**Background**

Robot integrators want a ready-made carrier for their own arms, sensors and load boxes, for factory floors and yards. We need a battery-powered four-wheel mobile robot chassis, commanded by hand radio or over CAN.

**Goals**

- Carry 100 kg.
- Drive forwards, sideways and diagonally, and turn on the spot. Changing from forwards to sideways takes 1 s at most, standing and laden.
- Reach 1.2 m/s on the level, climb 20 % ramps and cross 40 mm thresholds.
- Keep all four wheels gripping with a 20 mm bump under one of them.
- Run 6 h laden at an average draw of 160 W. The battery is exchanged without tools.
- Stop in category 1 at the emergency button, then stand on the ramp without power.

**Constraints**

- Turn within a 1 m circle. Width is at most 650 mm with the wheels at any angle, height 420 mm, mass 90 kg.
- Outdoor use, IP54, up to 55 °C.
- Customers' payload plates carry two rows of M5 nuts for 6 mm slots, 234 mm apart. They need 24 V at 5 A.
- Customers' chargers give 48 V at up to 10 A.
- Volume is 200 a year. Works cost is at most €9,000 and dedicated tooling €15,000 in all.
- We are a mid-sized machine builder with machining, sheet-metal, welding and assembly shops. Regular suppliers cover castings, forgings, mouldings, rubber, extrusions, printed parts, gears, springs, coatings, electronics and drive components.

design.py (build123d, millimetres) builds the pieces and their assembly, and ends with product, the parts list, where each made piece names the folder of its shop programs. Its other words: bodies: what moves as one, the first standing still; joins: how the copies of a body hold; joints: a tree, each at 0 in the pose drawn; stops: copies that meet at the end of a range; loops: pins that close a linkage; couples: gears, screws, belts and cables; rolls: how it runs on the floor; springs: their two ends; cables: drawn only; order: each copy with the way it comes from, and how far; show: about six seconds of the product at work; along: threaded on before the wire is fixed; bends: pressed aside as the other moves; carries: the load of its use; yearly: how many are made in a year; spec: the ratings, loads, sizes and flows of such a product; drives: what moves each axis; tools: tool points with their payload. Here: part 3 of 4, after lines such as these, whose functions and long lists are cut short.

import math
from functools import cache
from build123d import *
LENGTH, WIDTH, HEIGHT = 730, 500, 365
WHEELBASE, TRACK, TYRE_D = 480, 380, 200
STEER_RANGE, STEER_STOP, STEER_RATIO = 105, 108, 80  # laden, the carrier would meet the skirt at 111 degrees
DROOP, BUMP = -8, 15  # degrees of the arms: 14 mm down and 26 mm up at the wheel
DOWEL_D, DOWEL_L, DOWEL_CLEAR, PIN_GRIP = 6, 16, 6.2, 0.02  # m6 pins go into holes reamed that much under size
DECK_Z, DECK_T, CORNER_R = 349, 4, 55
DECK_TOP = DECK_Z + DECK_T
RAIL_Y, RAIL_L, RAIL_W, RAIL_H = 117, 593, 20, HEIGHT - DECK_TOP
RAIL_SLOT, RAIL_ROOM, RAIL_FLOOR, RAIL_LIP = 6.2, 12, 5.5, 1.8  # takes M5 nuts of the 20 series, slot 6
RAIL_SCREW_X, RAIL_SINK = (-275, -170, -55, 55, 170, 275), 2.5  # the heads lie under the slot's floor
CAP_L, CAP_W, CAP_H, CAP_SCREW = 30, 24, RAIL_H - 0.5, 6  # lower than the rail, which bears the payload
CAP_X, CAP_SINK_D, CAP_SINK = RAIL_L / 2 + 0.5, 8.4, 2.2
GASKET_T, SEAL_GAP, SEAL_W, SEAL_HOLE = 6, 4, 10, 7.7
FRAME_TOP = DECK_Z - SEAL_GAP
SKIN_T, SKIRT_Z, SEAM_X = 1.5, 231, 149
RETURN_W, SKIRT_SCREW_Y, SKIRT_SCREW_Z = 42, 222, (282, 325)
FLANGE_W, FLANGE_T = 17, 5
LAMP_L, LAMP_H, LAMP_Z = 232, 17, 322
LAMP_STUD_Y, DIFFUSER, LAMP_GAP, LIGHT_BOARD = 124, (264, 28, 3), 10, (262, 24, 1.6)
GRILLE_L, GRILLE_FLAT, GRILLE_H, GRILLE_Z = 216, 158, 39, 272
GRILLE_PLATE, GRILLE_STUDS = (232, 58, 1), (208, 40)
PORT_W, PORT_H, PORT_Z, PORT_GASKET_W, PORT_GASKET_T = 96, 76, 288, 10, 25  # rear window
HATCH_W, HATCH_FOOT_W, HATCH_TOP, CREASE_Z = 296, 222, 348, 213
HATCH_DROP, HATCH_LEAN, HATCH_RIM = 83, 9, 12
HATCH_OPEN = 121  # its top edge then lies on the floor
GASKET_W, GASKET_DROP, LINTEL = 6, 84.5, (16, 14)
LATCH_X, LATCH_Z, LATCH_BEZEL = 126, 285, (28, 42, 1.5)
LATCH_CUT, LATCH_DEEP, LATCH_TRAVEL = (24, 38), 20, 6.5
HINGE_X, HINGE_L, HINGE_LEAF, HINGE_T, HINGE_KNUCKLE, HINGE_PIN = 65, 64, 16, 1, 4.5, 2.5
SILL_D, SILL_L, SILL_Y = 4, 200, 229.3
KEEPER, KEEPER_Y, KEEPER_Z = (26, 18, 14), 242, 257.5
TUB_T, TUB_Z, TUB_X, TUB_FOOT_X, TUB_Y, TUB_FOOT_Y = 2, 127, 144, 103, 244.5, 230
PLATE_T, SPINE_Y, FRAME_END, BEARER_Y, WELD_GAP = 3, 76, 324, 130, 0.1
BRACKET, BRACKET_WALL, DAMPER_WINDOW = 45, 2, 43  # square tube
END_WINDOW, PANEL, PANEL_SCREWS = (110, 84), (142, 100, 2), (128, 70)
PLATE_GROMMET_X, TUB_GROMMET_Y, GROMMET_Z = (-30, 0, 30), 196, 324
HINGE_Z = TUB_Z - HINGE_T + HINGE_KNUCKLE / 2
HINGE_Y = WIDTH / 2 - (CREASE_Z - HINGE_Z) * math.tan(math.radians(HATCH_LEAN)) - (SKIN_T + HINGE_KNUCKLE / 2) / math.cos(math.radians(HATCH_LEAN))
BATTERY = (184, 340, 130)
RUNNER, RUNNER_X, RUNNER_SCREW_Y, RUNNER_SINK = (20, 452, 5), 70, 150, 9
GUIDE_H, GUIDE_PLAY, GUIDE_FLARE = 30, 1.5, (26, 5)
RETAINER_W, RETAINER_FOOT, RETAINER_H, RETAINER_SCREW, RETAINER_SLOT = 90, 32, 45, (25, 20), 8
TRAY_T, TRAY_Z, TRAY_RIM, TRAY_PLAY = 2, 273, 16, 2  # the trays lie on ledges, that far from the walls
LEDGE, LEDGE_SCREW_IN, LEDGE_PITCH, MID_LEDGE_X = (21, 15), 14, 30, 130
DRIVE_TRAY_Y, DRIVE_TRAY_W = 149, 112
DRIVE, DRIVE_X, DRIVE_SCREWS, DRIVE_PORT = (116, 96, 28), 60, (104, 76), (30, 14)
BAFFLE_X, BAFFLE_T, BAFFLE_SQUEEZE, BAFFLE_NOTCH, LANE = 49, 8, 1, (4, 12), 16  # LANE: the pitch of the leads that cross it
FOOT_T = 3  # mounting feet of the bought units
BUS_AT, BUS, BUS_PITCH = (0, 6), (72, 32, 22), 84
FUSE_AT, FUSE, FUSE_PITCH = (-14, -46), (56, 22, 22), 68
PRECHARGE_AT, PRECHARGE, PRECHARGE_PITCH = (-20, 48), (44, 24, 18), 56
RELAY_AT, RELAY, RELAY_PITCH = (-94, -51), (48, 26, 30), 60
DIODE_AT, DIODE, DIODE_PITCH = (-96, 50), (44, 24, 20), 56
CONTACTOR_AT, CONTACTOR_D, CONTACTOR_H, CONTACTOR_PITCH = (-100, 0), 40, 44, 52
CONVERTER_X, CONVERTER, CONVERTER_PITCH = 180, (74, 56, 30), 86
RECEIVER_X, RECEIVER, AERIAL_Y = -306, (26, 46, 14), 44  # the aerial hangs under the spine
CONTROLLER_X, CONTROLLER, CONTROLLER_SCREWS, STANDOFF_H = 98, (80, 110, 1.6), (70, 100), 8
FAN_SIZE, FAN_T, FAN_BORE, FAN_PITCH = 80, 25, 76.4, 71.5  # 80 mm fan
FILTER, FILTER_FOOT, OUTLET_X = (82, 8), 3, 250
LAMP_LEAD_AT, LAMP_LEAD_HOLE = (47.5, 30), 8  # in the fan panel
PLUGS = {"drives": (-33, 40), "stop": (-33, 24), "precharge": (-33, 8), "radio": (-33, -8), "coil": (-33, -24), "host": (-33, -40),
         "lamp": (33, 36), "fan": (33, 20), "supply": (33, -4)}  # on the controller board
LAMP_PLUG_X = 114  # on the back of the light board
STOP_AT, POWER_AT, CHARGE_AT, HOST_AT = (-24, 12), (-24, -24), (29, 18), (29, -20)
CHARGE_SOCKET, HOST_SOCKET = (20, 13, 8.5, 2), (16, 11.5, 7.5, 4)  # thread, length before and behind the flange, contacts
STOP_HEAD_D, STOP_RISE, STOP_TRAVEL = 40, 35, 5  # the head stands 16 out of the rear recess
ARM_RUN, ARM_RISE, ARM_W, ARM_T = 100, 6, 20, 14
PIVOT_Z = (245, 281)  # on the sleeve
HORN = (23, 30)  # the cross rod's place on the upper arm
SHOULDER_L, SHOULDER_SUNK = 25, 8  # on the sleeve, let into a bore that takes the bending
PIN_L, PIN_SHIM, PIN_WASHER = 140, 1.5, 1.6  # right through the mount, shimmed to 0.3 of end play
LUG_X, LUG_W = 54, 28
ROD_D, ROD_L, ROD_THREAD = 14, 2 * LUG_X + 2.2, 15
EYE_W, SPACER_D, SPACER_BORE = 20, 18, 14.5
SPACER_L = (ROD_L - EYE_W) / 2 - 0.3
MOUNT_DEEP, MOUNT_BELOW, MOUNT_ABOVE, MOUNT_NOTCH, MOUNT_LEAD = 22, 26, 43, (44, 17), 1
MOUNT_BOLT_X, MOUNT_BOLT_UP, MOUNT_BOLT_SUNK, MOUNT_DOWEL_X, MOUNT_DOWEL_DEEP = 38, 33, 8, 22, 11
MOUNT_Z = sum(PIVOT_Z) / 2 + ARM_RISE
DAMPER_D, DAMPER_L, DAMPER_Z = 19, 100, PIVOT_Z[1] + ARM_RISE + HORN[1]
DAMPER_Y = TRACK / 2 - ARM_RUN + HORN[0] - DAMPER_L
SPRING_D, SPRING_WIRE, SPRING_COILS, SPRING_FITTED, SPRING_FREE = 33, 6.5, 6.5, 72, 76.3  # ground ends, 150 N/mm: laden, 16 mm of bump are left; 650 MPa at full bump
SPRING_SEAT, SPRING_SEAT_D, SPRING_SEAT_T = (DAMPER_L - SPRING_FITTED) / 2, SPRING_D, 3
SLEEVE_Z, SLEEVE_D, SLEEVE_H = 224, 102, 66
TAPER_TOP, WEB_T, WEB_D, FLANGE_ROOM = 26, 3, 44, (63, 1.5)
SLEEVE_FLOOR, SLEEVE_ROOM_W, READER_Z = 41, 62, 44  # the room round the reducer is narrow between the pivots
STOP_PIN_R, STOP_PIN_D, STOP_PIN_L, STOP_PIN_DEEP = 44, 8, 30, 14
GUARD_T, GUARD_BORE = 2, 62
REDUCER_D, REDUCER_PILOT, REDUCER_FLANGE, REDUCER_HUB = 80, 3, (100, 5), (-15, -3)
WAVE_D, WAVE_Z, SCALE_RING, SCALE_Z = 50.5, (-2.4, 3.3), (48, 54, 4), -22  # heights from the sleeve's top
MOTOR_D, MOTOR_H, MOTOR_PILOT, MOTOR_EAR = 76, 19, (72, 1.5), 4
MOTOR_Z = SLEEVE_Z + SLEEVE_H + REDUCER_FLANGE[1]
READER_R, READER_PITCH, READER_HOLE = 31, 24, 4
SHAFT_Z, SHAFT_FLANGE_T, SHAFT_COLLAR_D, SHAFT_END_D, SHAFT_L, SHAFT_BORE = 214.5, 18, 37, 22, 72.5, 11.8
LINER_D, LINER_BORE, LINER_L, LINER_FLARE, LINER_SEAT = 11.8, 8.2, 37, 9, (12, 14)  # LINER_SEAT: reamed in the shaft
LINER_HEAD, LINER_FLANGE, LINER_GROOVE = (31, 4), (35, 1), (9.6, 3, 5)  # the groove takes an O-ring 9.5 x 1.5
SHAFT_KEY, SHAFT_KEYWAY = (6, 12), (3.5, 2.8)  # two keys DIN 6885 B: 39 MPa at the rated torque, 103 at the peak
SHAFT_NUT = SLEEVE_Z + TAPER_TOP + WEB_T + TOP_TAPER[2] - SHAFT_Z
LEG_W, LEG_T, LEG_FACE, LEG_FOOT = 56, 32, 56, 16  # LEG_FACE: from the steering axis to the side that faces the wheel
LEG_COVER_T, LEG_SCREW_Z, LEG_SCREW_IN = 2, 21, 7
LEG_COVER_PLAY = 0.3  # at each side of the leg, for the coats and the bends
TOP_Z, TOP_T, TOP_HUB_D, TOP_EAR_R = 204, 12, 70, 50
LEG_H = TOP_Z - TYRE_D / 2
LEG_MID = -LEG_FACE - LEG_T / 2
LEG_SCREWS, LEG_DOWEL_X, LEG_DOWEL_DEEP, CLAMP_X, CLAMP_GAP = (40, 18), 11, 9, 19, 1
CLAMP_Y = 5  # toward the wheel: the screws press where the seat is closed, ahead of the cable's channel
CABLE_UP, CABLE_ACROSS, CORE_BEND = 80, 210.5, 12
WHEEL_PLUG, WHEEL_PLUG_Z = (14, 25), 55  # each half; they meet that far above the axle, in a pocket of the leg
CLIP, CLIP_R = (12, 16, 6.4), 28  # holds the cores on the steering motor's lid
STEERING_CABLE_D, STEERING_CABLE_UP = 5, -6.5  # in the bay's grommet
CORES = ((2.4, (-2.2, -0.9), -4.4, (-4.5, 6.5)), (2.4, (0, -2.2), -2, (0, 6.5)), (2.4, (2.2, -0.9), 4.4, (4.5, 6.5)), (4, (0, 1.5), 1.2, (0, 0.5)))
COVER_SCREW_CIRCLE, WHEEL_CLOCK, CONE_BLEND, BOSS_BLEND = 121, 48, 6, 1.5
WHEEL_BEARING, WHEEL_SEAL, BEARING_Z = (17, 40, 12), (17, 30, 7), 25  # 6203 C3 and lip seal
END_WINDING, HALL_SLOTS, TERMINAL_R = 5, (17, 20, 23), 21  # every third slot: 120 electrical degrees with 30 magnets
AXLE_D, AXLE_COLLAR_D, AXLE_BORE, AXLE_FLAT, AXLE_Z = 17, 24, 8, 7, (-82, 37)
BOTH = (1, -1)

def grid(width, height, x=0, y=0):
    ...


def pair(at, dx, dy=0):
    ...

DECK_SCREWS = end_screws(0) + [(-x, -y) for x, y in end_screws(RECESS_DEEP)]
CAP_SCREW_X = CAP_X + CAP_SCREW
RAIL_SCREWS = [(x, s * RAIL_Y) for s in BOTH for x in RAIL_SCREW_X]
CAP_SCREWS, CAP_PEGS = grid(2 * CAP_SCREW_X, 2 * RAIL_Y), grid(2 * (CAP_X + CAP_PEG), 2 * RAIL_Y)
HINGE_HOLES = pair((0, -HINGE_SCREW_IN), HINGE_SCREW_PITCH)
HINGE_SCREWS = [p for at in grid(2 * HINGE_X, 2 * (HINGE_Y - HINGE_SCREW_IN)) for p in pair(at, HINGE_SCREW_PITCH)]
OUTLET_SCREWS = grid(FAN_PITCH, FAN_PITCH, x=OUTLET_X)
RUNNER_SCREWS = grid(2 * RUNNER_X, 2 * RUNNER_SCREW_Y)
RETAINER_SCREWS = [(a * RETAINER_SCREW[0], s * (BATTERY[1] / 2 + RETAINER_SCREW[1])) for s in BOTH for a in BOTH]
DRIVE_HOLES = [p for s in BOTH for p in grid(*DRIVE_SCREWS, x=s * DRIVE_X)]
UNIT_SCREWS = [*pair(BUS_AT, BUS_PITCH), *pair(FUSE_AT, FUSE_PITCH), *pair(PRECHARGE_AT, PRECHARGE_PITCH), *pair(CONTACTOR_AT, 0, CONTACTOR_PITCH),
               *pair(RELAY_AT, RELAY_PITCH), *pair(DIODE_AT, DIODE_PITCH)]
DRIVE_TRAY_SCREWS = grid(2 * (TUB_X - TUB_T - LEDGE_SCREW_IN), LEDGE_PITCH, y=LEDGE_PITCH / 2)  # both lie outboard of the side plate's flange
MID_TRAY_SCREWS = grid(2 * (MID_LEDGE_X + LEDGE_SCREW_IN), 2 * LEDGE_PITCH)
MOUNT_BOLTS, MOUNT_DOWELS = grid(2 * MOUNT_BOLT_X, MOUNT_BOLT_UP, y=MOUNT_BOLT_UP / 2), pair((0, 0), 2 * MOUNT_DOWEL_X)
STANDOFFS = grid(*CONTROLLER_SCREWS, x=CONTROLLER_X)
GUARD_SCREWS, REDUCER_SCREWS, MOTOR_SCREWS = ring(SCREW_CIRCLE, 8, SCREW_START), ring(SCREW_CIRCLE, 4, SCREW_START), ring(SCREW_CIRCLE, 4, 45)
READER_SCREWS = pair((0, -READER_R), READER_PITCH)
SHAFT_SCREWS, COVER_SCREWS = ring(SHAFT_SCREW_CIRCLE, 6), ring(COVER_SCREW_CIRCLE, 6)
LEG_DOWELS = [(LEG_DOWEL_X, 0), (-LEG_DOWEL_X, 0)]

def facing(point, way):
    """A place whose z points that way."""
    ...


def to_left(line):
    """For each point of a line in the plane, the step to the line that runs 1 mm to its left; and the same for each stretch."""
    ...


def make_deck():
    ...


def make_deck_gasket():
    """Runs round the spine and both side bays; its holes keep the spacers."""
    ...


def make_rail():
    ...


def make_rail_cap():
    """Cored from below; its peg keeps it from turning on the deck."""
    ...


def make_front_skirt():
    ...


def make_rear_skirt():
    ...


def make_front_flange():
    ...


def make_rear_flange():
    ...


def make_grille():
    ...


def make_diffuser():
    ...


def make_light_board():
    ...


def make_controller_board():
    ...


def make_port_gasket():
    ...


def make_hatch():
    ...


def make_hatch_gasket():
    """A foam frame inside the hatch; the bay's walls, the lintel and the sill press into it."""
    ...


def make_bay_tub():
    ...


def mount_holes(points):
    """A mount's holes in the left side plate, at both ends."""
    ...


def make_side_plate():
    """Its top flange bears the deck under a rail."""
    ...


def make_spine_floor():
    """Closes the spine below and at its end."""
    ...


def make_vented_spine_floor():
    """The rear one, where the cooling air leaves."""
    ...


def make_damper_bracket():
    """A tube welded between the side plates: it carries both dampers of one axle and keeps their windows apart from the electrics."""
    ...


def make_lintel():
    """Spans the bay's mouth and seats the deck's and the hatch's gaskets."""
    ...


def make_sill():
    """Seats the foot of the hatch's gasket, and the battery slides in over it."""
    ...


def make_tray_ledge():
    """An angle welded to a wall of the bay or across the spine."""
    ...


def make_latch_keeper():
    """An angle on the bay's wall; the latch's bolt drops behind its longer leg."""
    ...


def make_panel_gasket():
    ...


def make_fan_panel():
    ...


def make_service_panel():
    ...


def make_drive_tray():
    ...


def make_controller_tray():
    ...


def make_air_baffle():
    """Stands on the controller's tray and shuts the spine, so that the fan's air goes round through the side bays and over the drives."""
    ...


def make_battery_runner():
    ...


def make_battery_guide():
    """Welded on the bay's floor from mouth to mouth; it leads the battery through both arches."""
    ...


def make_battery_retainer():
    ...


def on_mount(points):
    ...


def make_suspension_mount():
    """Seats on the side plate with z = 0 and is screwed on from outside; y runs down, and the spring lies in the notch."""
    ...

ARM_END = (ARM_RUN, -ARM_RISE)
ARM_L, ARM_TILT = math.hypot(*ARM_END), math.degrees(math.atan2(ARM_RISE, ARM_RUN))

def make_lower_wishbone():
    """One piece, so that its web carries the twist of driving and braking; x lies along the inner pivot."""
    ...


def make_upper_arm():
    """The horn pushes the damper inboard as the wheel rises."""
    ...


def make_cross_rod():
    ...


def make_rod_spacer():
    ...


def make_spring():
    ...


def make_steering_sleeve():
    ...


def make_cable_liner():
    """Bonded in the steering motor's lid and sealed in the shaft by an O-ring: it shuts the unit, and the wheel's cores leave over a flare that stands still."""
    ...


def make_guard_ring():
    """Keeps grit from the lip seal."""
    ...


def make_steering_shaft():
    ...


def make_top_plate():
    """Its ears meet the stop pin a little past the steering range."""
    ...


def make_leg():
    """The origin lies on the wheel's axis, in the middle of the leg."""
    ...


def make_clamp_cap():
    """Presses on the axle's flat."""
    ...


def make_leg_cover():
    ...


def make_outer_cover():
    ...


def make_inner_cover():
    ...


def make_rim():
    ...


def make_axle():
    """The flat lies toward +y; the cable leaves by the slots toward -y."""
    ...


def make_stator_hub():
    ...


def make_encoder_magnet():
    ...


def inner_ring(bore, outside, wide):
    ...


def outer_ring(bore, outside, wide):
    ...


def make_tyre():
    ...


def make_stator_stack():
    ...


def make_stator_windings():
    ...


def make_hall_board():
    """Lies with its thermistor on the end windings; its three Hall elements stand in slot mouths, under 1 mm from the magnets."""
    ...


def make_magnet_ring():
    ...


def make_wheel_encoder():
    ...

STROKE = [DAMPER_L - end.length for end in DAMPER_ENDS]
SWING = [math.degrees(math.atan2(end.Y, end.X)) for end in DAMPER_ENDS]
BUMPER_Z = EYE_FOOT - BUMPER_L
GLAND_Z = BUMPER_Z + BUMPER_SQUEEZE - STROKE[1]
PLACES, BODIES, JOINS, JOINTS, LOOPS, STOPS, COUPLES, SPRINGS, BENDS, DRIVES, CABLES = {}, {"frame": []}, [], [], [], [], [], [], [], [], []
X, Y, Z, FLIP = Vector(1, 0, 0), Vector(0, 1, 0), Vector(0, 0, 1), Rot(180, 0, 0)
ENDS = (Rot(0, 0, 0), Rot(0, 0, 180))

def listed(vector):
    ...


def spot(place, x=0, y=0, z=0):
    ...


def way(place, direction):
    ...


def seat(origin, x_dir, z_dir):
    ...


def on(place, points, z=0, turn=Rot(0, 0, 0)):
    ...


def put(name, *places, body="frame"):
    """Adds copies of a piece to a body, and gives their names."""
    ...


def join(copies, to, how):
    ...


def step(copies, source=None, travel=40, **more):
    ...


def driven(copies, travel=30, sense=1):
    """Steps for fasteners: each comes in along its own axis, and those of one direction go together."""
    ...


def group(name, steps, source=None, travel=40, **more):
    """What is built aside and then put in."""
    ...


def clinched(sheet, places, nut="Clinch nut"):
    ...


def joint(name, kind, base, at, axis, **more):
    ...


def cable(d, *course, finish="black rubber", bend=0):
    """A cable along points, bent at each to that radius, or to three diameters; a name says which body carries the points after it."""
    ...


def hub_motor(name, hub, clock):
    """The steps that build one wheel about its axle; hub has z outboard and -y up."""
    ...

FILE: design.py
def steering_unit(name, corner):
    """The steps that build the sleeve with its shaft, reducer and motor."""
    fixed, turning, rotor = f"{name} sleeve", f"{name} steering", f"{name} steering rotor"
    foot, base = corner * Pos(0, 0, SLEEVE_Z), corner * Pos(0, 0, SHAFT_Z)
    floor, top, motor_seat = foot * Pos(0, 0, SLEEVE_FLOOR), foot * Pos(0, 0, SLEEVE_H), corner * Pos(0, 0, MOTOR_Z)
    housing, shaft = put("Steering sleeve", foot, body=fixed), put("Steering shaft", base, body=turning)
    under, over = foot * Pos(0, 0, TAPER_TOP) * FLIP, foot * Pos(0, 0, TAPER_TOP + WEB_T)
    # The lower cone is pressed on the bare shaft, whose flange stands on the anvil, and goes in with it through the seal; the top cone slides on under the locknut
    lower_cup, lower_cone = join(put("Taper bearing outer ring", under, body=fixed), housing, "press"), join(put("Taper bearing inner ring", under, body=turning), shaft, "press")
    top_cup, top_cone = join(put("Top bearing outer ring", over, body=fixed), housing, "press"), put("Top bearing inner ring", over, body=turning)
    seal = join(put("Steering seal", foot, body=fixed), housing, "press")
    pin = join(put("Stop pin", foot * Pos(0, STOP_PIN_R, STOP_PIN_DEEP - STOP_PIN_L), body=fixed), housing, "press")
    guard = put("Guard ring", foot * Pos(0, 0, -GUARD_T), body=fixed)
    guard_screws = put("Guard screw, thread lock", *on(foot, GUARD_SCREWS, -GUARD_T, FLIP), body=fixed)
    nut = put("Bearing locknut", base * Pos(0, 0, SHAFT_NUT), body=turning)
    keyway = seat((SHAFT_END_D / 2 - SHAFT_KEYWAY[0], 0, SHAFT_L - SHAFT_KEY[1] / 2), Z, X)
    keys = join(put("Steering key", *[base * end * keyway for end in ENDS], body=turning), shaft, "glue")  # bedded in retaining compound
    reader, reader_screws = put("Steering encoder reader", floor, body=fixed), put("Reader screw", *on(floor, READER_SCREWS, 2), body=fixed)
    reducer = put("Reducer housing", top, body=fixed) + put("Reducer output", top, body=turning) + put("Reducer input", top, body=rotor)
    scale = join(put("Steering encoder ring", top * Pos(0, 0, SCALE_Z), body=turning), reducer[1:], "press")
    reducer_screws = put("Reducer screw, thread lock", *on(motor_seat, REDUCER_SCREWS), body=fixed)
    motor = put("Steering motor case", motor_seat, body=fixed) + put("Steering stator", motor_seat, body=fixed) + put("Steering rotor", motor_seat, body=rotor)
    motor_screws = put("Motor screw, thread lock", *on(motor_seat, MOTOR_SCREWS, MOTOR_EAR), body=fixed)
    tip = motor_seat * Pos(0, 0, MOTOR_H - LINER_L)
    liner, cord = join(put("Cable liner", tip, body=fixed), motor, "glue"), put("Liner O-ring", tip * Pos(0, 0, sum(LINER_GROOVE[1:]) / 2), body=fixed)
    lead_seal = join(put("Lead seal", foot * facing((0, -REDUCER_D / 2 - 2, READER_Z), -Y), body=fixed), housing, "press")
    joint(turning, "hinge", fixed, spot(foot), listed(Z), range=[-STEER_RANGE, STEER_RANGE])
    joint(rotor, "hinge", fixed, spot(motor_seat), listed(Z))
    COUPLES.append({"follows": rotor, "drive": turning, "ratio": -STEER_RATIO, "between": [reducer[2], reducer[1]], "unit": True})
    DRIVES.append({"joint": turning, "by": motor[1:], "rated": 17, "peak": 45, "speed": 180})
    return [step(housing), step(top_cup, Z), step(lower_cup, -Z), step(seal, -Z, 15), step(pin, -Z, 20), step(guard, -Z, 25), *driven(guard_screws),
            *group(f"{name} shaft", [step(shaft), step(lower_cone, Z, 60)], -Z, 85), step(top_cone, Z), step(nut, Z),
            step(keys, Z, 20), step(reader, Z), *driven(reader_screws, 45), *driven(lead_seal, 15), *group(f"{name} reducer", [step(reducer), step(scale, -Z, 10)], Z),
            *driven(reducer_screws), step(motor, Z, 20), *driven(motor_screws), *group(f"{name} liner", [step(liner), step(cord, -Z, 10)], Z, 50)]


def wheel_carrier(name, corner, clock):
    """The steps that hang the leg and the wheel under the steering shaft."""
    body, foot, top = f"{name} steering", corner * Pos(0, LEG_MID, TYRE_D / 2), corner * Pos(0, 0, TOP_Z)
    leg, plate, cap, cover = (put(piece, place, body=body) for piece, place in (("Leg", foot), ("Top plate", top), ("Clamp cap", foot), ("Leg cover", foot)))
    dowels = join(put("Dowel", *on(foot, LEG_DOWELS, LEG_H - LEG_DOWEL_DEEP), body=body), leg, "press")
    leg_screws = put("Leg screw, thread lock", *on(foot, grid(*LEG_SCREWS), LEG_H + TOP_T - 6), body=body)
    shaft_screws = put("Shaft screw, thread lock", *on(top, SHAFT_SCREWS, 6, FLIP), body=body)
    clamp_screws = put("Clamp screw, thread lock", *on(foot, pair((0, CLAMP_Y), 2 * CLAMP_X), 8 - LEG_FOOT, FLIP), body=body)
    cover_screws = put("Leg cover screw, thread lock", *[foot * facing((s * (LEG_W / 2 + LEG_COVER_PLAY + LEG_COVER_T), LEG_T / 2 - LEG_SCREW_IN, LEG_SCREW_Z), X * s) for s in BOTH], body=body)
    plugs = put("Wheel plug", foot * Pos(0, -CABLE_UP - LEG_MID, WHEEL_PLUG_Z) * FLIP, body=body) + put("Wheel socket", foot * Pos(0, -CABLE_UP - LEG_MID, WHEEL_PLUG_Z), body=body)
    wheel = hub_motor(name, corner * Pos(0, 0, TYRE_D / 2) * Rot(-90, 0, 0), clock)
    join([f"Axle-{len(PLACES['Axle'])}"], cap, "clamp")
    return [*group(f"{name} carrier", [step(leg), step(dowels, Z, 20), step(plate, Z, 20), *driven(leg_screws)], -Z, 30), *driven(shaft_screws),
            *group(f"{name} hub motor", wheel, -Z, 220), step(cap, -Z, 30), *driven(clamp_screws), step(plugs, way(corner, -Y), 20), step(cover, -Z, 130), *driven(cover_screws)]


def suspension(name, corner):
    """The steps that screw the mount to the frame, that give the sleeve its arms, and that then pin the corner on."""
    along, out = Vector(way(corner, X)), Vector(way(corner, Y))
    lower, upper, sleeve_body, damper, rod = (f"{name} {part}" for part in ("suspension", "upper arms", "sleeve", "damper", "damper rod"))
    pivots = {lower: corner * seat((0, -ARM_RUN, PIVOT_Z[0] + ARM_RISE), Y, X), upper: corner * seat((0, -ARM_RUN, PIVOT_Z[1] + ARM_RISE), Y, X)}
    wall, strut = corner * seat((0, SPINE_Y - TRACK / 2, MOUNT_Z), X, Y), corner * seat((0, DAMPER_Y - TRACK / 2, DAMPER_Z), X, Y)
    mount = put("Suspension mount", wall)
    dowels = join(put("Dowel", *on(wall, on_mount(MOUNT_DOWELS), MOUNT_DOWEL_DEEP - DOWEL_L)), mount, "press")
    wishbone = put("Lower wishbone", corner * Pos(0, -ARM_RUN, PIVOT_Z[0] + ARM_RISE) * Rot(-ARM_TILT, 0, 0), body=lower)
    cross_rod = put("Cross rod", pivots[upper] * Pos(*HORN), body=upper)
    arms, lower_bushes, rod_screws, outer_pins = {}, [], {}, {}
    for s in BOTH:
        outward = Rot(0, 0, 0) if s > 0 else FLIP
        low, high = (pivots[body] * Pos(0, 0, s * ROD_L / 2) for body in (lower, upper))
        lower_bushes += join(put("Pivot bush", *on(low, [(0, 0), ARM_END], 0, outward * FLIP), body=lower), wishbone, "press")
        arm = put("Upper arm", high * Pos(0, 0, min(0, s * ARM_T)), body=upper)
        bushes = join(put("Pivot bush", *on(high, [(0, 0), ARM_END], 0, outward * FLIP), body=upper), arm, "press")
        arms[s] = group(arm[0].lower(), [step(arm), *driven(bushes, 15)], along * s, 30)
        rod_screws[s] = put("Rod screw, thread lock", high * Pos(*HORN, s * ARM_T) * outward, body=upper)
        outer_pins[s] = put("Pivot screw, thread lock", *[pivot * Pos(*ARM_END, s * (LUG_X - SHOULDER_SUNK)) * outward for pivot in pivots.values()], body=sleeve_body)
    spacers = put("Rod spacer", *[pivots[upper] * Pos(*HORN, s * (ROD_L + EYE_W) / 4 - SPACER_L / 2) for s in BOTH], body=upper)
    unit = put("Damper body", strut, body=damper) + put("Damper rod", strut, body=rod)
    inward = -math.copysign(1, along.X * corner.position.X)  # toward the bay: the damper's pin goes in from there, the arms' pins from the vehicle's end
    bumper, eye = join(put("Bump stop", strut * Pos(0, 0, BUMPER_Z), body=rod), unit[1:], "press"), put("Damper eye", strut, body=rod)
    spring = put("Spring", strut * Pos(0, 0, SPRING_SEAT))
    pin, nut = (put(piece, strut * facing(X * s * BRACKET / 2, X * s)) for piece, s in (("Damper pin", inward), ("Damper nut", -inward)))
    bolts = put("Mount screw, thread lock", *on(wall, on_mount(MOUNT_BOLTS), MOUNT_DEEP - MOUNT_BOLT_SUNK))
    foot = (ROD_L + 2 * ARM_T + PIN_L - PIN_SHIM) / 4
    pins, shims, washers, pin_nuts = (put(piece, *[pivot * facing(Z * inward * at, Z * inward * s) for pivot in pivots.values()]) for piece, at, s in (
        ("Pivot pin", foot, -1), ("Pivot shim", foot - PIN_L + PIN_SHIM, -1), ("Pivot washer", foot, 1), ("Pivot nut", foot + PIN_WASHER, 1)))

    axis = listed(along)
    joint(lower, "hinge", "frame", spot(pivots[lower]), axis, range=[DROOP, BUMP], holds_by="load")
    joint(sleeve_body, "hinge", lower, spot(pivots[lower], *ARM_END), axis, range=[-BUMP, -DROOP], holds_by="load")
    joint(upper, "hinge", "frame", spot(pivots[upper]), axis, range=[DROOP, BUMP], holds_by="load")
    joint(damper, "hinge", "frame", spot(strut), axis, range=[round(angle, 2) for angle in SWING], holds_by="load")
    joint(rod, "slide", damper, spot(strut, z=GLAND_Z), listed(-out), range=[round(stroke, 2) for stroke in STROKE])
    LOOPS.extend({"between": [body, upper], "at": spot(pivots[upper], *at), "axis": axis} for body, at in ((sleeve_body, ARM_END), (rod, HORN)))
    STOPS.extend({"joint": lower, "at": angle, "between": unit} for angle in (DROOP, BUMP))
    BENDS.append([bumper[0], unit[0]])
    SPRINGS.append({"copy": spring[0], "from": [damper, spot(strut, z=SPRING_SEAT)], "to": [rod, spot(strut, z=SPRING_SEAT + SPRING_FITTED)]})
    linking = [*group(wishbone[0].lower(), [step(wishbone), *driven(lower_bushes, 15)], -out, 90), *arms[1], *driven(outer_pins[1], 42),
               step(cross_rod, -along, 130), *driven(rod_screws[1]), step(spacers[:1], -along, 120),
               *group(f"{name} coil-over", [step(unit), step(bumper, out), step(spring, out, 80), step(eye, out)], -along, 90), step(spacers[1:], -along, 55),
               *arms[-1], *driven(outer_pins[-1] + rod_screws[-1], 42)]
    mounting = [*group(f"{name} mount", [step(mount), step(dowels, -out, 20)], out, 40), *driven(bolts)]
    return mounting, linking, [*driven(shims, 10), *driven(pins, PIN_L + 20), *driven(washers, 14), *driven(pin_nuts, 13), *driven(pin, 61), *driven(nut, 15)]


def corner_cables(name, sx, sy):
    """The wheel's cores and the steering motor's cable to their drive, and the two encoders' leads; gives the step that sticks on the cores' clip."""
    x, y, axis_z = WHEELBASE / 2, TRACK / 2, TYRE_D / 2
    carrier, sleeve_body, lid = f"{name} steering", f"{name} sleeve", MOTOR_Z + MOTOR_H
    port_y, port_z, terminals = DRIVE_TRAY_Y + DRIVE_PORT[1], TRAY_Z + TRAY_T + DRIVE[2] + 2, axis_z + TERMINAL_R
    plug_z, over, loop = axis_z + WHEEL_PLUG_Z, lid + 3, TUB_X + 22

    def lay(d, *course, **more):
        cable(d, *[item if isinstance(item, str) else (sx * item[0], sy * item[1], item[2]) for item in course], **more)

    def beside(line, left):
        return [Vector(point) + mitre * left for point, mitre in zip(line, to_left(line)[0])]

    # The cores twist loosely from the top plate to the clip, as in a robot's hollow joint: 105 degrees in 125 mm shear a phase's skin by under 2 %.
    # They cross to the bay in a Z, which gives with the wheel's travel; the split grommet clamps them.
    bend = Vector(x - 38, y - 34)
    heading = (bend - Vector(x, y)).normalized()
    clip_at = Vector(x, y) + heading * CLIP_R
    in_wheel = [(y - 9.5, terminals), (y - 9.5, axis_z), (y - CABLE_UP, axis_z), (y - CABLE_UP, plug_z - WHEEL_PLUG[1])]
    in_carrier = [(y - CABLE_UP, plug_z + WHEEL_PLUG[1]), (y - CABLE_UP, CABLE_ACROSS), (y, CABLE_ACROSS), (y, SHAFT_Z + 15)]
    to_drive = [(x, y), (bend.X, bend.Y), (loop, bend.Y), (loop, TUB_GROMMET_Y), (DRIVE_X, TUB_GROMMET_Y), (DRIVE_X - DRIVE_PORT[0], port_y)]
    for d, (along, left), lane, (aside, up) in CORES:
        lay(d, carrier, *[(x + along, p.X, p.Y) for p in beside(in_wheel, left)], bend=CORE_BEND)
        clipped, (_, first, *crossing, port) = clip_at + Vector(-heading.Y, heading.X) * lane, beside(to_drive, aside)
        clip_ends = [clipped - heading * s * CLIP[0] / 2 for s in BOTH]
        port += (port - crossing[-1]).normalized() * (up - 3.5)
        lay(d, carrier, *[(x + along, p.X, p.Y) for p in beside(in_carrier, left)], sleeve_body, (x + along, y - left, over),
            *[(p.X, p.Y, over) for p in clip_ends], (first.X, first.Y, over + up),
            "frame", *[(p.X, p.Y, GROMMET_Z + up) for p in (*crossing, port)], (port.X, port.Y, port_z), bend=CORE_BEND)
    low = GROMMET_Z + STEERING_CABLE_UP
    lay(STEERING_CABLE_D, sleeve_body, (x - 9, y - 43, MOTOR_Z + 13), (x - 30, y - 43, MOTOR_Z + 13), "frame", (loop, y - 43, low), (loop, TUB_GROMMET_Y, low), (TUB_X - 16, TUB_GROMMET_Y, low),
        (DRIVE_X + DRIVE_PORT[0], port_y, port_z + 16.5), (DRIVE_X + DRIVE_PORT[0], port_y, port_z))
    reader_z = SLEEVE_Z + READER_Z
    lay(2.5, sleeve_body, (x, y - READER_R - 3.5, reader_z), (x, y - 59, reader_z), (x, y - 59, MOTOR_Z + 8), (x, y - 47, MOTOR_Z + 8))
    lay(2, carrier, (x, y + AXLE_Z[1] - 6, axis_z), (x, y - 4.8, axis_z), (x, y - 4.8, terminals))
    clip = put("Cable clip", seat((sx * clip_at.X, sy * clip_at.Y, lid), (sx * heading.X, sy * heading.Y, 0), Z), body=sleeve_body)
    return step(join(clip, [f"Steering motor case-{len(PLACES['Cable clip'])}"], "glue"), Z, 10)


def corner_module(name, sx, sy):
    corner = Pos(sx * WHEELBASE / 2, sy * TRACK / 2) * ENDS[sy < 0]
    mounting, linking, pinning = suspension(name, corner)
    steps = [*steering_unit(name, corner), *wheel_carrier(name, corner, -sy * WHEEL_CLOCK), corner_cables(name, sx, sy), *linking]
    return mounting + group(f"{name} corner", steps, Y * sy, 260) + pinning


def tray_ledge(place, screws, source, *walls):
    ledge = put("Tray ledge", place)
    for wall in walls:
        join(ledge, [wall], "weld")
    return group(ledge[0].lower(), [step(ledge), *clinched(ledge, on(place, [(LEDGE_SCREW_IN, y) for y in screws], -TUB_T, FLIP))], source, 170)

def welded_frame():
    tub, bed = put("Bay tub", ENDS[0]), Pos(0, 0, TUB_Z + TUB_T)
    guides = put("Battery guide", *[end * bed * Pos(BATTERY[0] / 2 + GUIDE_PLAY, 0) for end in ENDS])
    sills = put("Sill", *on(bed, pair((0, 0), 0, 2 * SILL_Y), SILL_D / 2))
    steps = [step(tub), *clinched(tub, on(bed, HINGE_SCREWS) + on(ENDS[0], RUNNER_SCREWS + RETAINER_SCREWS, TUB_Z, FLIP)), step(join(guides + sills, tub, "weld"), Z, 230)]
    plates = join(put("Side plate", *ENDS), tub, "weld")
    for end, plate in zip(ENDS, plates):
        nuts = clinched([plate], on(end, [(x, RAIL_Y) for x in (*RAIL_SCREW_X, CAP_SCREW_X, -CAP_SCREW_X)], FRAME_TOP - PLATE_T, FLIP))
        nuts += clinched([plate], [end * facing((x, SPINE_Y - PLATE_T, z), -Y) for x, z in mount_holes(MOUNT_BOLTS)], "Mount nut")
        steps += group(plate.lower(), [step([plate]), *nuts], Z, 230)
    for end, piece, outlet in zip(ENDS, ("Spine floor", "Vented spine floor"), ([], OUTLET_SCREWS)):
        floor, bracket = put(piece, end), put("Damper bracket", end * Pos(WHEELBASE / 2, 0, DAMPER_Z))
        nuts = clinched(floor, on(end, pair((CONVERTER_X, 0), 0, CONVERTER_PITCH), SKIRT_Z, FLIP) + on(end, outlet, SKIRT_Z + TUB_T)
                        + on(end * END_PANEL, grid(*PANEL_SCREWS), -SEAL_GAP - TUB_T, FLIP))
        steps += [*group(floor[0].lower(), [step(floor), *nuts], way(end, X), 190), step(bracket, Z, 60),
                  *tray_ledge(end * Pos(MID_LEDGE_X, 0, TRAY_Z), (LEDGE_PITCH, -LEDGE_PITCH), Z, *plates)]
        join(floor, tub, "weld")
        for plate in plates:
            join(floor + bracket, [plate], "weld")
    for s in BOTH:
        for a in BOTH:
            steps += tray_ledge(Pos(a * (TUB_X - TUB_T), s * DRIVE_TRAY_Y, TRAY_Z) * ENDS[a > 0], (0, -a * s * LEDGE_PITCH), Y * s, *tub)
        keepers = put("Latch keeper", *[seat((a * (TUB_X - TUB_T), s * KEEPER_Y, KEEPER_Z), X * -a, Z * a * s) for a in BOTH])
        lintel = put("Lintel", ENDS[s < 0] * Pos(0, TUB_Y - LINTEL[0], FRAME_TOP))
        steps.append(step(join(keepers + lintel, tub, "weld"), Y * s, 20))
    return steps


def grommets(name, sheet, places):
    return driven(join(put(name, *places), [sheet], "snap"), 10)


def electrics():
    """The steps that fit out the bay and the spine."""
    tray_top, board = Pos(0, 0, TRAY_Z + TRAY_T), Pos(CONTROLLER_X, 0, TRAY_Z + STANDOFF_H)
    steps = [step(put("Battery runner", *[Pos(s * RUNNER_X, 0, TUB_Z + TUB_T) for s in BOTH]), path=[listed(Z * 6), listed(Y * 490)]),
             *driven(put("Runner screw", *on(ENDS[0], RUNNER_SCREWS, TUB_Z + TUB_T + RUNNER[2] - 0.5)))]
    for end, converter, plate in zip(ENDS, ("12 V converter", "24 V converter"), ("Side plate-1", "Side plate-2")):
        floor = end * Pos(CONVERTER_X, 0, SKIRT_Z + TUB_T) * Rot(0, 0, 90)
        steps += [step(put(converter, floor), Z, 130), *driven(put("Unit screw", *on(floor, pair((0, 0), CONVERTER_PITCH), FOOT_T)), 50)]
        bed = end * Pos(0, DRIVE_TRAY_Y, TRAY_Z)
        tray = put("Drive tray", bed)
        fitting = [step(tray), *clinched(tray, on(bed, DRIVE_HOLES, 0, FLIP)), step(put("Servo drive", *on(bed, pair((0, 0), 2 * DRIVE_X), TRAY_T)), Z),
                   *driven(put("Unit screw", *on(bed, DRIVE_HOLES, TRAY_T + FOOT_T)), 50)]
        steps += [*group(tray[0].lower(), fitting, way(end, Y), 170), *driven(put("Panel screw, thread lock", *on(bed, DRIVE_TRAY_SCREWS, TRAY_T))),
                  *grommets("Spine grommet", plate, [end * facing((x, SPINE_Y, GROMMET_Z), Y) for x in PLATE_GROMMET_X]),
                  *grommets("Bay grommet", "Bay tub-1", [end * seat((TUB_X, s * TUB_GROMMET_Y, GROMMET_Z), Z, X) for s in BOTH])]

    tray = put("Controller tray", Pos(0, 0, TRAY_Z))
    standoffs = join(put("Standoff", *on(ENDS[0], STANDOFFS, TRAY_Z)), tray, "press")
    units = {"Bus bar block": BUS_AT, "Main fuse": FUSE_AT, "Precharge unit": PRECHARGE_AT, "Contactor": CONTACTOR_AT, "Stop relay": RELAY_AT, "Charge diode": DIODE_AT}
    fitting = [step(tray), *clinched(tray, on(ENDS[0], UNIT_SCREWS, TRAY_Z, FLIP)), step(standoffs, -Z, 15), step([put(piece, tray_top * Pos(*at))[0] for piece, at in units.items()], Z, 50),
               *driven(put("Unit screw", *on(tray_top, UNIT_SCREWS, FOOT_T)), 50), step(put("Controller board", board), Z),
               *driven(put("Board screw", *on(board, grid(*CONTROLLER_SCREWS), CONTROLLER[2])))]
    steps += [*group("controller", fitting, Z, 90), *driven(put("Panel screw, thread lock", *on(tray_top, MID_TRAY_SCREWS)))]
    aerial = Pos(RECEIVER_X, AERIAL_Y, SKIRT_Z)
    return [*steps, step(put("Aerial", aerial * FLIP), -Z), step(put("Aerial nut", aerial * Pos(0, 0, TUB_T)), Z),
            step(join(put("Radio receiver", Pos(RECEIVER_X, 0, SKIRT_Z + TUB_T)), ["Vented spine floor-1"], "glue"), Z, 130)]  # on foam tape


def sealed(cover, gasket, place, screws):
    """The steps that stick a gasket under a cover and push the spacers into it; place has z = 0 on the cover's underside."""
    foam = join(put(gasket, place * Pos(0, 0, -GASKET_T)), cover, "glue")
    return driven(foam, 10, -1) + driven(join(put("Seal spacer", *on(place, screws, -SEAL_GAP)), foam, "press"), 10, -1)


def air_filter(place):
    return step(put("Filter guard", place) + put("Filter mat", place), way(place, Z), 15)


def end_panels():
    """The fan draws air in through the front filter and blows it through both side bays; it leaves by the filter under the spine's rear end."""
    front, rear = (end * END_PANEL for end in ENDS)
    panel_plate, fan = put("Fan panel", front), front * Pos(0, 0, -FAN_T)
    joint("fan", "hinge", "frame", spot(fan), listed(X))
    fitting = [step(panel_plate), *grommets("Lamp grommet", panel_plate[0], on(front, [LAMP_LEAD_AT], PANEL[2])), step(put("Fan frame", fan) + put("Fan rotor", fan, body="fan"), -X, 20),
               air_filter(front * Pos(0, 0, PANEL[2])), *driven(put("Fan screw", *on(front, grid(FAN_PITCH, FAN_PITCH), PANEL[2] + FILTER_FOOT)))]
    for x, y in grid(FAN_PITCH, FAN_PITCH):
        fitting.append(step(put("Fan nut", front * Pos(x, y, -4) * FLIP), path=[listed(X * -8), listed(Y * x)]))
    fitting[1:1] = sealed(panel_plate, "Panel gasket", front, grid(*PANEL_SCREWS))
    steps = [*group("fan panel", fitting, X, 40), *driven(put("End panel screw", *on(front, grid(*PANEL_SCREWS), PANEL[2]))),
             air_filter(Pos(-OUTLET_X, 0, SKIRT_Z) * FLIP), *driven(put("Filter screw, nylon patch", *on(ENDS[1], OUTLET_SCREWS, SKIRT_Z - FILTER_FOOT, FLIP)))]

    face = rear * Pos(0, 0, PANEL[2])
    panel_plate, stop = put("Service panel", rear), face * Pos(*STOP_AT)
    joint("stop button", "slide", "frame", spot(stop), listed(X), range=[0, STOP_TRAVEL])
    fitting = [step(panel_plate), step(put("Emergency stop body", stop) + put("Emergency stop head", stop, body="stop button"), -X, 45), step(put("Emergency stop nut", rear * Pos(*STOP_AT) * FLIP), X, 45),
               step(put("Power button", face * Pos(*POWER_AT)), -X), step(put("Power button nut", rear * Pos(*POWER_AT) * FLIP), X)]
    for piece, at in (("Charge socket", CHARGE_AT), ("Host socket", HOST_AT)):
        fitting += [step(put(piece, rear * Pos(*at)), X), step(put(f"{piece} nut", face * Pos(*at)), -X)]
    cap = join(put("Charge socket cap", rear * Pos(*CHARGE_AT, CHARGE_SOCKET[1])), ["Charge socket-1"], "press")
    fitting += [step(cap, -X, 15), step(join(put("Port gasket", face), panel_plate, "glue"), -X)]
    fitting[1:1] = sealed(panel_plate, "Panel gasket", rear, grid(*PANEL_SCREWS))
    return steps + [*group("service panel", fitting, -X, 45), *driven(put("End panel screw", *on(face, grid(*PANEL_SCREWS))))]


def skirts():
    """Each is coated after its flange and studs are welded on."""
    steps = []
    for end, name in zip(ENDS, ("Front", "Rear")):
        wall = put(f"{name} skirt", end * Pos(0, 0, SKIRT_Z))
        spots = [(s * SKIRT_SCREW_Y, z) for s in BOTH for z in SKIRT_SCREW_Z]
        fitting = [step(wall), *clinched(wall, [end * facing((SEAM_X + SKIN_T, y, z), X) for y, z in spots]),
                   step(join(put(f"{name} flange", end * Pos(0, 0, DECK_Z - FLANGE_T)), wall, "weld"), Z, 10)]
        if name == "Front":
            lamp, grille = (seat((LENGTH / 2 - SKIN_T, 0, z), -Y, -X) for z in (LAMP_Z, GRILLE_Z))
            studs, board_z = pair((0, 0), 2 * LAMP_STUD_Y), DIFFUSER[2] + LAMP_GAP + LIGHT_BOARD[2]
            fitting += [*driven(join(put("Lamp stud", *on(lamp, studs)) + put("Grille stud", *on(grille, grid(*GRILLE_STUDS))), wall, "weld")),
                        step(put("Diffuser", lamp) + put("Grille", grille), -X), *driven(put("Lamp spacer", *on(lamp, studs, DIFFUSER[2]))),
                        step(put("Light board", lamp * Pos(0, 0, board_z) * FLIP), -X),
                        *driven(put("Flange nut", *on(lamp, studs, board_z), *on(grille, grid(*GRILLE_STUDS), GRILLE_PLATE[2])))]
            steps += group("front end", fitting, Z, 130)
        else:
            steps += group("rear end", fitting, path=[listed(X * -22), listed(Z * 130)])
        for y, z in spots:
            steps += [step(put("Skirt spacer", end * facing((TUB_X, y, z), X)), way(end, Y * y / SKIRT_SCREW_Y)), *driven(put("Skirt screw", end * facing((TUB_X - TUB_T, y, z), -X)), 20)]
    return steps


def battery_and_hatches():
    floor, steps = TUB_Z + TUB_T, []
    for end in ENDS:
        if end is ENDS[1]:
            battery = put("Battery", Pos(0, 0, floor + RUNNER[2]))
            steps += [step(battery, -Y, 450), step(join(put("Battery plug", Pos(*BATTERY_SOCKET)), battery, "press"), -Y)]  # a latching plug
        bed = end * Pos(0, BATTERY[1] / 2, floor)
        steps += [step(put("Battery retainer", bed), path=[listed(Z * 6), way(end, Y * 90)]),
                  *driven(put("Thumb screw", *on(bed, pair((0, RETAINER_SCREW[1]), 2 * RETAINER_SCREW[0]), TUB_T)), 12)]
    for end, side in zip(ENDS, ("left", "right")):
        body, out = f"{side} hatch", Vector(way(end, Y))
        crease, pins = end * Pos(0, WIDTH / 2, CREASE_Z), on(end, pair((0, HINGE_Y), 2 * HINGE_X), HINGE_Z)
        hatch = put("Hatch", crease, body=body)
        hinges = join(put("Hinge moving leaf", *[pin * Rot(-90 - HATCH_LEAN, 0, 0) for pin in pins], body=body), hatch, "weld")
        leaves, wires = put("Hinge fixed leaf", *pins), put("Hinge pin", *[pin * facing(X * -s * HINGE_L / 2, X * s) for pin, s in zip(pins, BOTH)])
        for wire, leaf in zip(wires, leaves):
            join([wire], [leaf], "press")
        latches = {f"{side} latch {k}": end * seat((s * LATCH_X, WIDTH / 2, LATCH_Z), -X, Y) for k, s in enumerate(BOTH, 1)}
        joint(body, "hinge", "frame", spot(end, 0, HINGE_Y, HINGE_Z), way(end, -X), range=[0, HATCH_OPEN], after=dict.fromkeys(latches, LATCH_TRAVEL), holds_by="hand")
        cases = join(put("Latch body", *latches.values(), body=body), hatch, "snap")
        cases += put("Latch seal", *latches.values(), body=body)
        slides = [put("Latch slide", place, body=latch)[0] for latch, place in latches.items()]
        for latch, place in latches.items():
            joint(latch, "slide", body, spot(place), listed(Z), range=[0, LATCH_TRAVEL])
        drawn_back = dict.fromkeys(slides, listed(Z * LATCH_TRAVEL))
        fitting = [step(cases + slides), *group(f"{body} weldment", [step(hatch), step(hinges, -out)], -out, aside=drawn_back), step(join(put("Hatch gasket", crease, body=body), hatch, "glue"), -out)]
        screws = put("Hinge screw, thread lock", *[place for pin in pins for place in on(pin, HINGE_HOLES, -HINGE_KNUCKLE / 2, FLIP)])
        # The bolts are hooked behind their keepers with the foot held a little out, and then the hinges are pinned
        swung = {"at": spot(end, 0, KEEPER_Y, KEEPER_Z + KEEPER[2] / 2), "axis": way(end, X), "angle": 0.7}
        steps += [step(leaves, -Z, 15), *driven(screws), *group(body, fitting, turn=swung, path=[listed(Z * 4.6), listed(out * 60)]), *driven(wires, HINGE_L + 2)]
    return steps


def deck_and_rails():
    top = Pos(0, 0, DECK_TOP)
    deck = put("Deck", Pos(0, 0, DECK_Z))
    baffle = join(put("Air baffle", seat((BAFFLE_X, 0, TRAY_Z + TRAY_T), Y, X)), ["Controller tray-1"], "glue")
    steps = [step(baffle, Z, 80), *group("deck", [step(deck), *sealed(deck, "Deck gasket", Pos(0, 0, DECK_Z), RAIL_SCREWS + CAP_SCREWS)], Z), *driven(put("Deck screw", *on(top, DECK_SCREWS))),
             step(put("Rail", *on(top, pair((0, 0), 0, 2 * RAIL_Y))), Z), *driven(put("Rail screw, thread lock", *on(top, RAIL_SCREWS, RAIL_FLOOR - RAIL_SINK)))]
    caps = put("Rail cap", *[place for end in ENDS for place in on(end * top, pair((CAP_X, 0), 0, 2 * RAIL_Y))])
    return [*steps, step(caps, Z), *driven(put("Rail cap screw", *on(top, CAP_SCREWS, CAP_H - CAP_SINK)))]


def harness():
    """The frame's own wiring."""
    tray, roof, high = TRAY_Z + TRAY_T, DECK_Z - 6, GROMMET_Z + 12
    unit_top, stud_top, port_top, converter_top = tray + BUS[2], tray + CONTACTOR_H, tray + DRIVE[2] + 2, SKIRT_Z + TUB_T + CONVERTER[2]
    plug = {name: (CONTROLLER_X + x, y, TRAY_Z + STANDOFF_H + CONTROLLER[2]) for name, (x, y) in PLUGS.items()}
    rear = ENDS[1] * END_PANEL
    port_y, before, after, outer_lane = DRIVE_TRAY_Y - DRIVE_PORT[1], BAFFLE_X - 12, BAFFLE_X + BAFFLE_T + 12, 3.5 * LANE

    def at_height(point, z):
        return point[0], point[1], z

    def on_top(at, size, x=0, y=0):
        return at[0] + x, at[1] + y, tray + size[2]

    def arch(d, start, end, z, *between, **more):
        cable(d, start, *[at_height(point, z) for point in (start, *between, end)], end, **more)

    # Power
    _, face, z = BATTERY_SOCKET
    for x, y, colour in ((-3.5, FUSE_AT[1], "red rubber"), (3.5, BUS_AT[1] - 10, "black rubber")):
        cable(5, (x, face - 22, z), (x, face - 42, z), (x, face - 42, GROMMET_Z), (x, y, GROMMET_Z), (x, y, unit_top), finish=colour)
    arch(5, on_top(FUSE_AT, FUSE, -20, 7), (CONTACTOR_AT[0], -10, stud_top), high, finish="red rubber")
    arch(5, (CONTACTOR_AT[0], 10, stud_top), on_top(BUS_AT, BUS, -30), high, finish="red rubber")
    side, near = PRECHARGE_AT[0] - PRECHARGE[0] / 2, PRECHARGE_AT[1] - 5
    cable(3, (FUSE_AT[0] - FUSE[0] / 2, FUSE_AT[1], tray + 14), (side - 14, FUSE_AT[1], tray + 14), (side - 14, near, tray + 14), (side, near, tray + 14), finish="red rubber")
    for x, colour in ((-24, "red rubber"), (-8, "black rubber")):
        cable(3, (x, PRECHARGE_AT[1] - PRECHARGE[1] / 2, tray + 12), (x, BUS_AT[1] + BUS[1] / 2, tray + 12), finish=colour)
    for sx, sy in grid(2, 2):
        x = sx * (DRIVE_X - DRIVE_PORT[0])
        arch(6, (sx * 16, BUS_AT[1] + sy * 9, unit_top), (x, sy * port_y, port_top), GROMMET_Z, (x - sx * 3, sy * (SPINE_Y - 14)), (x - sx * 3, sy * (SPINE_Y + 16)))
    start, end = spot(rear, *CHARGE_AT, -CHARGE_SOCKET[2]), on_top(DIODE_AT, DIODE, -12)
    cable(5, start, (-295, *start[1:]), (-272, start[1], 286), (-205, start[1], 286), (-165, 0, 312), at_height(end, 312), end)
    cable(5, (DIODE_AT[0] + DIODE[0] / 2, DIODE_AT[1] + 5, tray + 14), (side, DIODE_AT[1] + 5, tray + 14))
    arch(4, on_top(PRECHARGE_AT, PRECHARGE, 8, 8), (CONVERTER_X + 10, 28, converter_top), roof - 3, (after, outer_lane), (CONVERTER_X - 40, outer_lane))
    arch(3.5, (CONVERTER_X - 10, 28, converter_top), plug["supply"], 312)
    arch(4, on_top(PRECHARGE_AT, PRECHARGE, -16, 8), (-CONVERTER_X - 10, 32, converter_top), 318, (-150, outer_lane + 4))
    start = spot(rear, HOST_AT[0], HOST_AT[1] - 3, -HOST_SOCKET[2])
    cable(4, start, (-290, *start[1:]), (-240, start[1], converter_top - 14), (-CONVERTER_X - CONVERTER[1] / 2, start[1], converter_top - 14))

    # CAN
    can_x, through, (x, y, _) = DRIVE_X + DRIVE_PORT[0], PLATE_GROMMET_X[2] + 3.6, plug["drives"]
    cable(3.5, plug["drives"], (x, y, roof), (through, y, roof), (through, SPINE_Y - 14, GROMMET_Z), (through, SPINE_Y + 14, GROMMET_Z), (can_x, port_y - 5, GROMMET_Z), (can_x, port_y - 5, port_top), finish="grey rubber")
    for s in BOTH:
        arch(3.5, (can_x, s * (port_y + 5), port_top), (-can_x, s * (port_y + 5), port_top), high, finish="grey rubber")
    across = [(-through, SPINE_Y + 14), (-through, SPINE_Y - 14), (-through - 14, 30)]
    arch(3.5, (-can_x, port_y - 5, port_top), (-can_x, 5 - port_y, port_top), GROMMET_Z, *across, *[(x, -y) for x, y in across[::-1]], finish="grey rubber")
    cable(3.5, (12, face - 22, z), (12, face - 42, z), (12, face - 42, high + 4), (can_x - 20, 5 - port_y, high - 8), (can_x, 5 - port_y, high - 12), (can_x, 5 - port_y, port_top), finish="grey rubber")
    start, lane = spot(rear, HOST_AT[0], HOST_AT[1] + 3, -HOST_SOCKET[2]), plug["host"][1]
    cable(3.5, start, (-290, *start[1:]), (-260, lane, 280), (-160, lane, 280), (-160, lane, roof), at_height(plug["host"], roof), plug["host"], finish="grey rubber")

    # Stop circuit and switched outputs
    start, end = spot(rear, *STOP_AT, -36), on_top(RELAY_AT, RELAY, -8, 4)
    cable(3.5, start, (-275, *start[1:]), (-275, start[1], roof), (-190, start[1], roof), (-170, start[1] - 8, roof - 4), at_height(end, roof - 4), end)
    start, end = spot(rear, *POWER_AT, -28), on_top(RELAY_AT, RELAY, -18, 4)
    cable(3.5, start, (-285, *start[1:]), (-255, start[1], 276), (-205, 8, 276), (-150, -24, 322), at_height(end, 322), end)
    arch(3.5, on_top(RELAY_AT, RELAY, 18, 4), plug["stop"], roof - 3.3, (before - 20, plug["stop"][1]))
    arch(3, on_top(RELAY_AT, RELAY, 8, -5), (CONVERTER_X - 10, -28, converter_top), roof, (after, -outer_lane), (CONVERTER_X - 40, -outer_lane))
    arch(3, on_top(RELAY_AT, RELAY, -14, -5), (-CONVERTER_X, -32, converter_top), 318, (-150, -outer_lane))
    arch(3, on_top(PRECHARGE_AT, PRECHARGE, 16, -6), plug["precharge"], roof, (before - 8, plug["precharge"][1]))
    coil = plug["coil"]
    cable(3, (CONTACTOR_AT[0] + CONTACTOR_D / 2, 0, tray + 8), (-70, 0, tray + 8), (-54, coil[1], tray + 8), (before, coil[1], tray + 8), (before, coil[1], roof), at_height(coil, roof), coil)
    radio, top = plug["radio"], SKIRT_Z + TUB_T + RECEIVER[2]
    cable(3, (RECEIVER_X + 9, radio[1], top), (RECEIVER_X + 9, radio[1], 272), (-190, radio[1], 272), (-190, radio[1], roof), at_height(radio, roof), radio)
    arch(2, (RECEIVER_X, AERIAL_Y, SKIRT_Z + 10), (RECEIVER_X, RECEIVER[1] / 2 - 5, top), top + 6.5)
    fan, lamp = plug["fan"], plug["lamp"]
    cable(3, fan, at_height(fan, roof), (270, fan[1], roof), (290, fan[1], PORT_Z + FAN_SIZE / 2 - 1.5), (FRAME_END + SEAL_GAP - FAN_T, fan[1], PORT_Z + FAN_SIZE / 2 - 1.5))
    y, z, back = LAMP_LEAD_AT[0], PORT_Z + LAMP_LEAD_AT[1], LENGTH / 2 - SKIN_T - DIFFUSER[2] - LAMP_GAP - LIGHT_BOARD[2]
    cable(3, lamp, at_height(lamp, roof), (270, y, roof), (305, y, z), (342, y, z), (342, y + 20, z), (324, LAMP_PLUG_X - 18, LAMP_Z), (324, LAMP_PLUG_X, LAMP_Z), (back, LAMP_PLUG_X, LAMP_Z))


END_PANEL = seat((FRAME_END + SEAL_GAP, 0, PORT_Z), Y, X)
BATTERY_SOCKET = (0, -BATTERY[1] / 2, TUB_Z + TUB_T + RUNNER[2] + 108)
CORNERS = {"front left": (1, 1), "front right": (1, -1), "rear left": (-1, 1), "rear right": (-1, -1)}
ORDER = [*welded_frame(), *electrics(), *[s for name, signs in CORNERS.items() for s in corner_module(name, *signs)], *end_panels(), *skirts(), *battery_and_hatches(), *deck_and_rails()]
harness()


# ---- Words for the list of pieces

ALU, SHEET_ALU, STEEL, THIN_STEEL = "aluminium 6061-T6", "aluminium 5052-H32", "mild steel S235", "steel DC01"
SHAFT_STEEL, ACETAL, FOAM = "alloy steel 42CrMo4", "acetal (POM)", "foam"
BLACK, WHITE, ANODISED, BRIGHT, STAINLESS = "#16171a paint", "#eef0f3 paint", "#16171a anodised", "polished aluminium", "stainless steel"
HUB_STATOR = "wound hub motor stator 103 x 36, brushless, 48 V 350 W 12 N m"
STEERING_MOTOR = "flat hollow-shaft servo motor 48 V 100 W 0.48 N m, 3000 rpm at most, with encoder"
REDUCER = "flat hollow strain wave reducer, size 20, 80:1, 24 N m, 51 N m peak, keyed output"
TAPER_BEARING, TOP_BEARING = "taper roller bearing 32006, 30 x 55 x 17", "taper roller bearing 32005, 25 x 47 x 15"
WHEEL_CONNECTOR = "sealed keyed motor connector 14 mm, three 25 A and nine signal contacts"
DAMPER = "oil damper 100 mm with spring seat, 12.5 mm stroke"  # valved to 5 N s/mm
FAN_FILTER = "fan filter 80 mm with snap-on louvre guard and mat, IP54"
HINGE = "of a loose-pin butt hinge 64 x 32 x 1"
LATCH = "snap-in slide latch 28 x 42 with its own spring and bezel seal"
FAN = "axial fan 80 x 80 x 25, 12 V, 64 m3/h"
STOP_BUTTON = "sealed emergency stop button for a 22 hole, 40 head, twist release, two NC contacts"
SPIN = round(math.degrees(math.atan2(WHEELBASE, TRACK)), 1)  # each wheel's angle for turning on the spot
PARK = round(90 - SPIN, 1)  # crossed, each pointing at the middle
CURVE = {side: round(math.degrees(math.atan2(WHEELBASE / 2, 600 - side * TRACK / 2)), 1) for side in BOTH}  # and for a left curve of 600 mm radius


def made(folder, material, finish):
    return {"folder": folder, "material": material, "finish": finish}


def standard(name, finish="zinc steel"):
    return {"bought": name, "finish": finish}


def thread(male, d, pitch, start, end, at=(0, 0)):
    return {"male": male, "d": d, "pitch": pitch, "from": listed((*at, start)), "to": listed((*at, end))}


def unit(name, material, finish, grams, *threads, **more):
    return {"bought": name, "material": material, "finish": finish, "grams": grams, **({"threads": list(threads)} if threads else {}), **more}


def at_corners(part, value):
    """A move of that joint at all four corners; value takes the corner's signs."""
    return {f"{name} {part}": value(*signs) for name, signs in CORNERS.items()}


if __name__ == "__main__":
    assembly = Compound(children=[
        *[place * make_deck() for place in PLACES["Deck"]],  # Deck
        *[place * make_deck_gasket() for place in PLACES["Deck gasket"]],  # Deck gasket
        *[place * make_rail() for place in PLACES["Rail"]],  # Rail
        *[place * make_rail_cap() for place in PLACES["Rail cap"]],  # Rail cap
        *[place * make_front_skirt() for place in PLACES["Front skirt"]],  # Front skirt
        *[place * make_rear_skirt() for place in PLACES["Rear skirt"]],  # Rear skirt
        *[place * make_front_flange() for place in PLACES["Front flange"]],  # Front flange
        *[place * make_rear_flange() for place in PLACES["Rear flange"]],  # Rear flange
        *[place * make_grille() for place in PLACES["Grille"]],  # Grille
        *[place * make_diffuser() for place in PLACES["Diffuser"]],  # Diffuser
        *[place * make_light_board() for place in PLACES["Light board"]],  # Light board
        *[place * make_controller_board() for place in PLACES["Controller board"]],  # Controller board
        *[place * make_port_gasket() for place in PLACES["Port gasket"]],  # Port gasket
        *[place * make_hatch() for place in PLACES["Hatch"]],  # Hatch
        *[place * make_hatch_gasket() for place in PLACES["Hatch gasket"]],  # Hatch gasket
        *[place * make_bay_tub() for place in PLACES["Bay tub"]],  # Bay tub
        *[place * make_side_plate() for place in PLACES["Side plate"]],  # Side plate
        *[place * make_spine_floor() for place in PLACES["Spine floor"]],  # Spine floor
        *[place * make_vented_spine_floor() for place in PLACES["Vented spine floor"]],  # Vented spine floor
        *[place * make_lintel() for place in PLACES["Lintel"]],  # Lintel
        *[place * make_sill() for place in PLACES["Sill"]],  # Sill
        *[place * make_tray_ledge() for place in PLACES["Tray ledge"]],  # Tray ledge
        *[place * make_panel_gasket() for place in PLACES["Panel gasket"]],  # Panel gasket
        *[place * make_damper_bracket() for place in PLACES["Damper bracket"]],  # Damper bracket
        *[place * make_latch_keeper() for place in PLACES["Latch keeper"]],  # Latch keeper
        *[place * make_fan_panel() for place in PLACES["Fan panel"]],  # Fan panel
        *[place * make_service_panel() for place in PLACES["Service panel"]],  # Service panel
        *[place * make_drive_tray() for place in PLACES["Drive tray"]],  # Drive tray
        *[place * make_controller_tray() for place in PLACES["Controller tray"]],  # Controller tray
        *[place * make_air_baffle() for place in PLACES["Air baffle"]],  # Air baffle
        *[place * make_battery_runner() for place in PLACES["Battery runner"]],  # Battery runner
        *[place * make_battery_guide() for place in PLACES["Battery guide"]],  # Battery guide
        *[place * make_battery_retainer() for place in PLACES["Battery retainer"]],  # Battery retainer
        *[place * make_suspension_mount() for place in PLACES["Suspension mount"]],  # Suspension mount
        *[place * make_lower_wishbone() for place in PLACES["Lower wishbone"]],  # Lower wishbone
        *[place * make_upper_arm() for place in PLACES["Upper arm"]],  # Upper arm
        *[place * make_cross_rod() for place in PLACES["Cross rod"]],  # Cross rod
        *[place * make_rod_spacer() for place in PLACES["Rod spacer"]],  # Rod spacer
        *[place * make_spring() for place in PLACES["Spring"]],  # Spring
        *[place * make_steering_sleeve() for place in PLACES["Steering sleeve"]],  # Steering sleeve
        *[place * make_guard_ring() for place in PLACES["Guard ring"]],  # Guard ring
        *[place * make_steering_shaft() for place in PLACES["Steering shaft"]],  # Steering shaft
        *[place * make_cable_liner() for place in PLACES["Cable liner"]],  # Cable liner
        *[place * make_top_plate() for place in PLACES["Top plate"]],  # Top plate
        *[place * make_leg() for place in PLACES["Leg"]],  # Leg
        *[place * make_clamp_cap() for place in PLACES["Clamp cap"]],  # Clamp cap
        *[place * make_leg_cover() for place in PLACES["Leg cover"]],  # Leg cover
        *[place * make_axle() for place in PLACES["Axle"]],  # Axle
        *[place * make_stator_hub() for place in PLACES["Stator hub"]],  # Stator hub
        *[place * make_rim() for place in PLACES["Rim"]],  # Rim
        *[place * make_outer_cover() for place in PLACES["Outer cover"]],  # Outer cover
        *[place * make_inner_cover() for place in PLACES["Inner cover"]],  # Inner cover
        *[place * make_tyre() for place in PLACES["Tyre"]],  # Tyre
        *[place * make_stator_stack() for place in PLACES["Wheel stator"]],  # Wheel stator
        *[place * make_stator_windings() for place in PLACES["Wheel windings"]],  # Wheel windings
        *[place * make_magnet_ring() for place in PLACES["Wheel rotor"]],  # Wheel rotor
        *[place * make_hall_board() for place in PLACES["Hall board"]],  # Hall board
        *[place * make_wheel_encoder() for place in PLACES["Wheel encoder"]],  # Wheel encoder
        *[place * make_encoder_magnet() for place in PLACES["Encoder magnet"]],  # Encoder magnet
        *[place * inner_ring(*WHEEL_BEARING) for place in PLACES["Wheel bearing inner ring"]],  # Wheel bearing inner ring
        *[place * outer_ring(*WHEEL_BEARING) for place in PLACES["Wheel bearing outer ring"]],  # Wheel bearing outer ring
